**Kick-off: tissue cassette base, round-hole type**

Histology laboratories that buy our other disposables want a cassette base from us too: the throwaway tray that carries one tissue sample through processing, then stays on its wax block as label and grip. We plan 5 million a year, in several colours, at under 2 cents each, packed.

**It must fit what laboratories own**
- Base moulds, baskets and microtome clamps take 40 x 28 x 6 mm. It must sit flat within 0.2 mm.
- Clamp jaws are plain and full-width. They reach 5 to 6 mm from the face on which the cassette's open side lies, and squeeze its length with 50 N.
- The reusable steel lid is 0.3 to 0.4 mm sheet, 28 mm wide. Its front tongue, up to 12.5 mm wide, steps 1.5 mm down and reaches 1.5 mm forward from its heel. Its rear clip, up to 13.5 mm wide, has its nose 33.3 mm behind that heel and 1.1 mm below the lid's seat. It presses inward with about 6 N and has a 45° lead-in.
- Cassette printers need a 45° face at one end, with 22 x 5 mm flat. It must also take pencil.

**In use**
- Samples measure up to 28 x 23 x 4 mm. Pieces of 3 mm and up must stay in unwrapped.
- At least 18% of the floor is open. Nothing traps air or stale liquid.
- It meets formalin, ethanol, xylene and paraffin wax, from -15 to 70 °C, and must sink in all of them.
- The lid closes at 12 N or less, holds against 12 N and comes off by 20 N.
- A thumb may press the writing end with 50 N, cold or warm.
- The wax block must not break away under the knife.
- A box of 500 holds at most 1.3 kg of ware.

We have a moulding hall, toolroom, film welding, thermoforming and a packing line. Suppliers cover stampings, springs, die-cut foam, printing and coloured resins.

---

**What the brief fixes**

The outline, the lid and the 45° face are given. My freedom lies in how 40 mm of length is shared between label, lid catch and sample, and in how the tray is made. The loads are 50 N from the clamp, 50 N from a thumb on the slope and up to 20 N from the lid's clip.

At under 2 cents there is no room for a second piece or an assembly step. I aim for one moulding from a tool that opens in a straight line, without slides.

**A plastic that sinks and survives xylene**

Polystyrene dissolves in xylene. Polypropylene, at 0.9 g/cm³, floats in formalin. Nylon sinks but swells in water and alcohol, which is bad for a body that must fit a 28 mm seat. Acetal, at 1.41 g/cm³, sinks in every liquid listed and stands up to them from the cold plate to the wax tank. The colour is mixed into the resin, so no solvent can strip it.

**Sharing out the length**

From the front, the writing face takes 4.5 mm in plan, a level deck for the lid's tongue 2.7 mm, and the well nearly all the rest, up to a 0.9 mm rear rim.

The slope is bounded both ways. A 3.5 mm run would leave only 4.6 mm of flat face between its rounded edges. A 5 mm run would leave an upright toe whose flat ends 0.9 mm above the underside, where a 5 mm clamp jaw no longer reaches it. At 4.5 mm the face is 6.1 mm long and 24.9 mm wide between its rounded edges, and the toe is flat from 0.3 to 1.4 mm up.

The well measures 31.4 x 25.9 mm at the floor and is 5 mm deep.

**A hollow nose**

A solid nose would be simplest, but it adds about 17.5 mm² x 26 mm of acetal, or 0.64 g. A box of 500 would then hold nearly 1.5 kg. So the nose is one hollow, open underneath, with a 1.1 mm writing wall and toe. I leave out ribs, because they would draw sink marks into the writing face.

The lid slot opens through the hollow's ceiling, so air leaves there, and liquid drains there when the cassette is upside down.

**Clamping without tipping the block**

The outside needs draft, and its direction matters. If the body were widest at the rim, the fixed jaw would touch the rear wall just under the rim, about 4.2 mm from the toe's contact. That couple, 50 N x 4.2 mm = 210 N·mm, would tip the block.

I make it widest at the foot, with 0.5° of draft. Both jaws then touch at the same height, near the floor. The taper tries to push the block out of the clamp, but a friction of 0.01 holds it.

**Hooking the tongue**

The slot is 13 x 1.1 mm, which leaves the widest tongue 0.25 mm at each end. The deck is 1.5 mm thick to match the tongue's step, and a level land about 0.54 mm long lies under it in front of the slot. With its heel against the slot's rear wall, the tongue reaches 0.4 mm under that land.

The wall between slot and well is lowered by 0.9 mm over the slot's width, to clear the tongue's root as the lid swings down. The 0.6 mm of wall left above the land stops the heel. Below its mouth the slot widens to 14 mm with R0.5 ends, which ease the stress in the deck.

**Catching the clip without a slide**

An undercut cut in from the rear would need a slide in every cavity. Instead a recess 14 mm wide runs from the underside up to a ledge, so steel from below can form it. The rear wall stays flush for about 5 mm on each side, as seats for the clamp's fixed jaw.

A level ledge would lock the lid on. The ledge's slope sets the pull, taking friction as 0.2 (11.3°):
- 20° gives 6 N x tan(70° + 11.3°) = 39 N, too stiff.
- 45° gives 9 N, too loose.
- 30° gives 6 N x tan(60° + 11.3°) = 17.7 N.

The recess would leave only 0.5 mm of wall, so the wall thickens inward by 0.3 mm and 0.8 mm remains. I count only the 14 mm strip behind the recess. The clip's push and a 20 N pull bend it with 6 N x 4 mm + 20 N x 0.6 mm = 36 N·mm. That gives about 23 MPa at the strip's foot, which is 0.85 mm thick, with the direct pull included. Without the thickening the foot would be 0.55 mm thick and carry about 50 MPa. Acetal yields at 65 MPa cold but at only about 40 MPa at wax heat, where that strip would give way.

**Holes for flow and for wax**

The holes must be under 3 mm to keep the pieces in. Holes of 2 mm on this grid would open only 13% of the floor. I choose 2.5 mm at 4 mm pitch, in five columns by seven rows with the middle place left solid. The 34 holes give 167 mm² out of 813 mm², or 20.5%. The webs are at least 1.4 mm wide.

Set wax fills the holes and ties the block below to the slab in the well.

**Tool and gate**

Five million a year suits a multi-cavity injection mould. Sixteen cavities at an estimated 12 s cycle need about 1,040 hours. Walls stay near 1 mm so that they cool evenly. The upper steel forms the well and the tapered hole pins; the lower steel forms the hollow, slot and recess.

An edge gate would scar a face that locates in a clamp or base mould. A pin gate under the solid middle fills evenly outward. Its scar sits in a dimple 0.2 mm deep, clear of the bench, and a pad of equal height above keeps the floor 1 mm thick there. Closed all round, the dimple would hold about 0.7 mm³ of air or liquid, so a groove 0.8 mm wide and just as deep opens it to the next hole behind. Six ejector pins push on the well's floor close to its walls. Their marks stand 0.1 mm up from the floor, since sunken ones would each hold about 0.5 mm³ of stale liquid.

The deck and slope get a fine matt tool texture, VDI 3400 no. 30, for pencil and print.

**From tool to box**

Only coloured resin and printed boxes are bought, and nothing is assembled. Bases are ejected, cooled flat, inspected for flash, short fill and warp, and packed 500 to a box.

**Check against the brief**

The model does not yet have the thicker writing wall and deck called for below.

- **Outline:** met as drawn, 40 x 28 x 6 mm. Acetal shrinks by about 2% in the mould, so the moulded size is to be tested in base moulds, baskets and clamps, and flatness within 0.2 mm with it.
- **Sample room:** met. Inside the floor's rounded edge there is 30.9 x 25.4 mm, and 4.8 mm of depth over the gate pad, for samples of 28 x 23 x 4 mm.
- **3 mm pieces:** met; the holes are 2.57 mm at their widest.
- **Open floor:** met, 20.5% against 18%.
- **Trapped air and liquid:** met. The nose vents and drains through the lid slot and the dimple through its groove, and the ejector marks are raised.
- **Liquids, temperature and sinking:** met by acetal as a material, at 1.41 g/cm³ against about 1.1 for formalin, the heaviest. The nose's strength at wax heat is not met, as the thumb's line shows. Strong acid decalcifiers and bleach attack acetal, so the print on each box warns against them.
- **Writing face:** met at 45°, with 24.9 x 6.1 mm flat where printers need 22 x 5 mm. Pencil and print are to be tested.
- **Lid:** closing works out at 6 N x tan(45° + 11.3°) = 9 N, under the 12 N allowed, and opening at 17.7 N. Both are to be tested with real lids, since a friction above about 0.24 takes opening past 20 N, and one below about 0.06 lets the lid go under 12 N. If either happens, the ledge's slope must change. The ledge's root lies 33.25 mm behind the slot's rear wall and 1.1 mm below the rim. That leaves the clip's nose only 0.05 mm, so its fit belongs in the same test, and the recess must be moved if it binds.
- **Clamp, 50 N:** across a row of holes about 25 mm² carries it, at a mean of 2 MPa. That leaves out bending in the nose, where the jaw presses the toe about 4 mm below the deck. This is to be worked out for the thicker writing wall before release, and the nose is to be tested.
- **Thumb, 50 N:** missed at wax heat, to be tested cold. I estimate 40 MPa in the walls and round the slot's corners, with a higher peak at the corner itself. That is below yield when cold, but leaves no margin at wax heat. It is the price of a thin, hollow nose with a slot through it. Before release the writing wall and the deck beside the slot must be thicker, clear of the tongue, by an amount to be worked out for acetal at 70 °C and tested on mouldings at that heat, which must also show no sink marks in the writing face. The box allows 2.6 - 2.3 = 0.3 g more per piece, and cooling will take longer.
- **Wax hold under the knife:** to be tested. Wax poured more than 4.1 mm deep in the well spills over the lowered wall into the nose.
- **Box of 500:** met as drawn, 500 x 2.3 g = 1.15 kg of the 1.3 kg allowed. To be weighed again with the thicker nose.
- **Cost:** not costed. The single piece, the tool without slides and the hollow nose serve it. The sum is still to be done, with the thicker nose's resin and cooling time in it.

design.py (build123d, millimetres) builds the pieces and their assembly, and ends with product, the parts list, where each made piece names the folder of its shop programs. Its other words: order: each copy with the way it comes from, and how far; yearly: how many are made in a year; spec: the ratings, loads, sizes and flows of such a product.

FILE: design.py
"""Tissue embedding cassette base: one acetal moulding, open side up, writing face toward -y."""
from math import atan, radians, tan

from build123d import *


# Outline at the foot: the usual cassette size, for base moulds and microtome clamps
LENGTH, WIDTH, HEIGHT = 40, 28, 6
WALL, FLOOR = 0.9, 1
DRAFT, SHUT_OFF_DRAFT = 1, 3
OUTER_DRAFT = 0.5  # widest at the foot, so that the clamp's jaws bear on toe and rear wall at one height
CORNER_R, RIM_R, EDGE_R, WELL_R, ROOT_R = 1.5, 0.4, 0.3, 0.4, 0.25

# Nose; below the writing face an upright toe is left for the clamp's jaw
DECK = 2.7  # level strip between the well and the writing face
SLOPE_RUN, SLOPE_ANGLE = 4.5, 45
GRAIN = "VDI 3400 no. 30"  # matt texture of deck and writing face, for pencil and print; drawn smooth
NOSE_WALL = 1.1  # writing wall and toe, over one hollow that vents and drains through the lid slot

# Seats for the standard metal cassette lid: a slot for its tongue, a ledge for its rear clip
SLOT_W, SLOT_GAP, SLOT_R = 13, 1.1, 0.2
SLOT_END_R = 0.5  # under its mouth the slot has round ends, which ease the stress in the deck
DECK_T = 1.5  # leaves a level land in front of the slot for the tongue to hook under
RECESS_W, LEDGE, LEDGE_DROP = 14, 0.4, 1.1  # the rear wall is flush on both sides of the clip's recess
LEDGE_ANGLE = 30  # the ledge slopes, so that a pull on the lid lets the clip go
SWELL, SWELL_DROP = 0.3, 1  # the rear wall thickens inward, so that 0.8 is left at the recess

# Floor
HOLE_D, HOLE_PITCH, HOLE_DRAFT = 2.5, 4, 2
COLUMNS, ROWS, GRID_Y = 5, 7, 3.4
GATE_PAD_D, GATE_PAD_H, GATE_TAPER = 3.7, 0.2, 60
GATE_D, DIMPLE_D = 0.8, 2.4  # the pin gate breaks off in a dimple as deep as the pad is high
GROOVE_W = 0.8  # as deep as the dimple, which it opens to the next hole
EJECTOR_D, EJECTOR_H, EJECTOR_PITCH = 2.4, 0.1, (22.4, 13.6)  # raised marks, which hold no liquid

LEAN = HEIGHT * tan(radians(OUTER_DRAFT))
FRONT, REAR = -LENGTH / 2, LENGTH / 2 - LEAN  # at the foot, at the rim
DECK_FRONT = FRONT + SLOPE_RUN
WELL_W, WELL_FRONT = WIDTH - 2 * (LEAN + WALL), DECK_FRONT + DECK
SLOT_REAR = WELL_FRONT - WALL
SLOT_FRONT = SLOT_REAR - SLOT_GAP
NOTCH_Z = HEIGHT - WALL
SLOPE = Plane(origin=(0, DECK_FRONT, HEIGHT)).rotated((SLOPE_ANGLE, 0, 0))


def outline(width, front, rear, radius):
    """A rectangle on the centre line from front to rear, with rounded corners."""
    with BuildSketch() as sketch:
        with Locations((0, (front + rear) / 2)):
            RectangleRounded(width, rear - front, radius)
    return sketch.sketch


def flared(sketch, start, end, angle):
    """A block that widens by the draft angle from one height to another."""
    plane = Plane.XY.offset(start)
    with BuildPart() as block:
        with BuildSketch(plane):
            add(sketch)
        extrude(amount=end - start)
        draft(block.faces().filter_by(Plane.XY, reverse=True), plane, angle if end < start else -angle)
    return block.part


def outer_body():
    """The cassette's outside, with the writing face and its toe."""
    with BuildPart() as body:
        with BuildSketch():
            Rectangle(WIDTH, LENGTH)
        extrude(amount=HEIGHT, taper=OUTER_DRAFT)
        split(bisect_by=SLOPE, keep=Keep.BOTTOM)
        fillet(body.edges().filter_by(Plane.XY, reverse=True), CORNER_R)
        fillet(body.faces().sort_by(Axis.Z)[-1].edges(), RIM_R)
        fillet(body.faces().sort_by(Axis.Z)[0].edges(), EDGE_R)
        fillet(body.faces().filter_by(SLOPE).edges().sort_by(Axis.Z)[0], EDGE_R)
    return body.part


def well():
    """The sample's room, with all else that is open from above."""
    floor = Plane(origin=(0, GRID_Y, FLOOR))
    grid = GridLocations(HOLE_PITCH, HOLE_PITCH, COLUMNS, ROWS).local_locations
    with BuildPart() as room:
        for depth, swell in ((0, 0), (SWELL_DROP, SWELL), (HEIGHT - FLOOR, SWELL)):
            lean = depth * tan(radians(DRAFT))
            with BuildSketch(Plane.XY.offset(HEIGHT - depth)):
                add(outline(WELL_W - 2 * lean, WELL_FRONT + lean, REAR - WALL - swell - lean, WELL_R))
        loft(ruled=True)
        fillet(room.faces().sort_by(Axis.Z)[0].edges(), ROOT_R)

        # Notch in the deck: it lowers the inner wall, and is the mouth of the lid slot
        add(flared(outline(SLOT_W, SLOT_FRONT, 0, SLOT_R), NOTCH_Z, HEIGHT, DRAFT))

        # Tapered flow holes; the middle of the grid stays solid for the gate
        with Locations(floor), Locations(*[place for place in grid if place.position.length > 0]):
            Cone(HOLE_D / 2, HOLE_D / 2 + FLOOR * tan(radians(HOLE_DRAFT)), FLOOR,
                 align=(Align.CENTER, Align.CENTER, Align.MAX))

        # Gate pad and six ejector marks
        with BuildSketch(floor):
            Circle(GATE_PAD_D / 2)
        extrude(amount=GATE_PAD_H, taper=GATE_TAPER, mode=Mode.SUBTRACT)
        with BuildSketch(floor):
            with GridLocations(*EJECTOR_PITCH, 2, 3):
                Circle(EJECTOR_D / 2)
        extrude(amount=EJECTOR_H, mode=Mode.SUBTRACT)
    return room.part


def underside():
    """The nose's hollow, the lid slot above it and the gate's dimple, all open from below."""
    front, rear = FRONT + NOSE_WALL, SLOT_REAR + NOTCH_Z * tan(radians(OUTER_DRAFT))
    with BuildPart() as room:
        with BuildSketch():
            with Locations((0, (front + rear) / 2)):
                Rectangle(WIDTH - 2 * WALL, rear - front)
        extrude(amount=HEIGHT - DECK_T, taper=OUTER_DRAFT)
        split(bisect_by=SLOPE.offset(-NOSE_WALL), keep=Keep.BOTTOM)
        fillet(room.edges() - room.edges().group_by(Axis.Z)[0], ROOT_R)

        # Lid slot, up to the notch; the tongue's heel bears on the inner wall here
        add(flared(outline(SLOT_W + 2 * SLOT_END_R, SLOT_FRONT, SLOT_REAR, SLOT_END_R), NOTCH_Z, 0, OUTER_DRAFT))

        # Dimple, which keeps the gate's scar off the bench
        with BuildSketch(Plane(origin=(0, GRID_Y, 0))):
            Circle(DIMPLE_D / 2)
        extrude(amount=GATE_PAD_H, taper=GATE_TAPER)

        # Groove from the dimple to the next hole, for air and liquid
        with BuildSketch(Plane(origin=(0, GRID_Y + HOLE_PITCH / 2, 0))):
            Rectangle(GROOVE_W, HOLE_PITCH)
        extrude(amount=GATE_PAD_H)
    return room.part


def clip_recess():
    """Room for the lid's clip, from the underside up to the sloped ledge."""
    root = Plane(origin=(0, REAR - LEDGE, HEIGHT - LEDGE_DROP))
    with BuildPart() as room:
        add(flared(outline(RECESS_W, 0, REAR + HEIGHT, CORNER_R), root.origin.Z + LEDGE, 0, SHUT_OFF_DRAFT))
        split(bisect_by=root.rotated((90 - OUTER_DRAFT, 0, 0)), keep=Keep.BOTTOM)
        split(bisect_by=root.rotated((LEDGE_ANGLE, 0, 0)), keep=Keep.BOTTOM)
        fillet(room.edges() - room.edges().group_by(Axis.Z)[0], ROOT_R)
    return room.part


def make_cassette_base():
    with BuildPart() as base:
        add(outer_body())
        add([well(), underside(), clip_recess()], mode=Mode.SUBTRACT)
    return base.part


if __name__ == "__main__":
    assembly = Compound(children=[
        Location((0, 0, 0)) * make_cassette_base(),  # Cassette base-1
    ])

BASE = "Cassette base-1"
SIDE_WALL = [WIDTH / 2, 0, HEIGHT / 2]
REAR_RIM = [0, REAR - WALL / 2, HEIGHT]
LEDGE_RISE = round(LEDGE * tan(radians(LEDGE_ANGLE)), 2)
REAR_LEDGE = [0, REAR - LEDGE / 2, HEIGHT - LEDGE_DROP + LEDGE_RISE / 2]
TOE = [0, FRONT, (HEIGHT - SLOPE_RUN) / 2]
REAR_LAND = [(RECESS_W + WIDTH) / 4, LENGTH / 2, TOE[2]]
WRITING_FACE = list(SLOPE.from_local_coords((0, -SLOPE_RUN / 2)))
INTO_SLOPE = list(-SLOPE.z_dir)

# The lid's clip is assumed: its force when bent out by the ledge, its lead-in and its friction on acetal
CLIP_N, CLIP_ANGLE, FRICTION = 6, 45, 0.2


def ramp(angle, friction=FRICTION):
    """The force along the lid's way while its clip slides on a ramp at this angle to that way."""
    return round(CLIP_N * tan(radians(angle) + atan(friction)), 1)


LIP = LEDGE_DROP - LEDGE_RISE
LID_CLOSE = [[0, 0], [RIM_R, ramp(CLIP_ANGLE)], [RIM_R + 0.1, ramp(0)], [LIP - 0.1, ramp(0)],
             [LIP, -ramp(90 - LEDGE_ANGLE, -FRICTION)], [LEDGE_DROP, 0], [LEDGE_DROP + 0.1, 20]]
LID_OPEN = [[0, 0], [LEDGE_RISE, ramp(90 - LEDGE_ANGLE)], [LEDGE_RISE + 0.1, ramp(0)],
            [LEDGE_DROP - RIM_R, ramp(0)], [LEDGE_DROP, 0]]

product = {
    "name": "Tissue embedding cassette base, round holes",
    "yearly": 5000000,
    "pieces": {"Cassette base": {"folder": "cassette_base", "material": "acetal (POM)", "finish": "#ebd107 plastic"}},
    "order": [{"put": [BASE]}],
    "spec": {
        "size": [LENGTH, WIDTH, HEIGHT],
        "grams": 2.3,
        "mates": [],  # lid, base mould and clamp go by trade sizes; no gauged standard applies
        "wetted": [BASE],
        "meets": ["water", "formalin", "ethanol", "xylene", "paraffin wax"],
        "range_c": [-15, 70],  # cold plate to wax tank
        "loads": [
            {"on": BASE, "newtons": 20, "way": [0, 0, -1], "at": REAR_RIM},  # closing the lid
            {"on": BASE, "newtons": 20, "way": [0, 0, 1], "at": REAR_LEDGE},  # the lid's clip as it is pulled off
            {"on": BASE, "newtons": 50, "way": INTO_SLOPE, "at": WRITING_FACE},  # a thumb that holds the nose down
            {"on": BASE, "newtons": 50, "way": [0, 1, 0], "at": TOE},  # the microtome clamp's full-width jaw, as one point
            {"on": BASE, "newtons": 50, "way": [0, -1, 0], "at": REAR_LAND},  # its fixed jaw, all on one side of the recess
        ],
        # Travels in mm, forces in N. Lid, basket, base mould and clamp are other ware, and their forces are assumed.
        "acts": [
            {"act": "lift", "mate": "bench", "from": 0, "to": 50,
             "grip": BASE, "at": SIDE_WALL, "by": ["weight"],
             "curve": [[0, 0], [1, 0.02], [50, 0.02]], "source": "worked"},
            {"act": "write on the slope", "mate": "pencil", "from": 0, "to": 20,
             "grip": BASE, "at": SIDE_WALL, "by": ["pencil drag on the matt face"],
             "curve": [[0, 0], [0.5, 0.8], [1, 0.6], [20, 0.6]], "source": "estimated"},
            {"act": "hook the lid's tongue in", "mate": "metal cassette lid", "from": 0, "to": 3,
             "grip": BASE, "at": SIDE_WALL, "by": ["tongue rubbing in the slot"],
             "curve": [[0, 0], [1, 0.2], [2.5, 0.3], [3, 1]], "source": "estimated"},
            {"act": "lid latch close", "mate": "metal cassette lid", "from": 0, "to": LID_CLOSE[-1][0],
             "grip": BASE, "at": REAR_RIM, "by": ["the lid's steel clip riding over the rear rim"],
             "curve": LID_CLOSE, "source": "estimated, for an assumed clip"},
            {"act": "set in the basket", "mate": "processing basket", "from": 0, "to": LENGTH,
             "grip": BASE, "at": SIDE_WALL, "by": ["rubbing on the dividers"],
             "curve": [[0, 0], [3, 0.2], [LENGTH - 1, 0.2], [LENGTH, 1]], "source": "estimated"},
            {"act": "lid latch open", "mate": "metal cassette lid", "from": 0, "to": LID_OPEN[-1][0],
             "grip": BASE, "at": SIDE_WALL, "by": ["the lid's steel clip leaving the ledge"],
             "curve": LID_OPEN, "source": "estimated, for an assumed clip"},
            {"act": "seat on the base mould", "mate": "steel base mould", "from": 0, "to": 2,
             "grip": BASE, "at": SIDE_WALL, "by": ["back pressure of molten wax"],
             "curve": [[0, 0], [1.8, 0.2], [2, 2]], "source": "estimated"},
            {"act": "release the block", "mate": "steel base mould", "from": 0, "to": 5,
             "grip": BASE, "at": SIDE_WALL, "by": ["adhesive hold of set wax"],
             "curve": [[0, 0], [0.2, 10], [0.5, 0.5], [5, 0.06]], "source": "estimated"},
            {"act": "put in the open microtome clamp", "mate": "microtome cassette clamp", "from": 0, "to": HEIGHT,
             "grip": BASE, "at": SIDE_WALL, "by": ["rubbing on the fixed jaw"],
             "curve": [[0, 0], [1, 0.5], [HEIGHT - 0.5, 0.5], [HEIGHT, 3]], "source": "estimated"},
        ],
    },
}
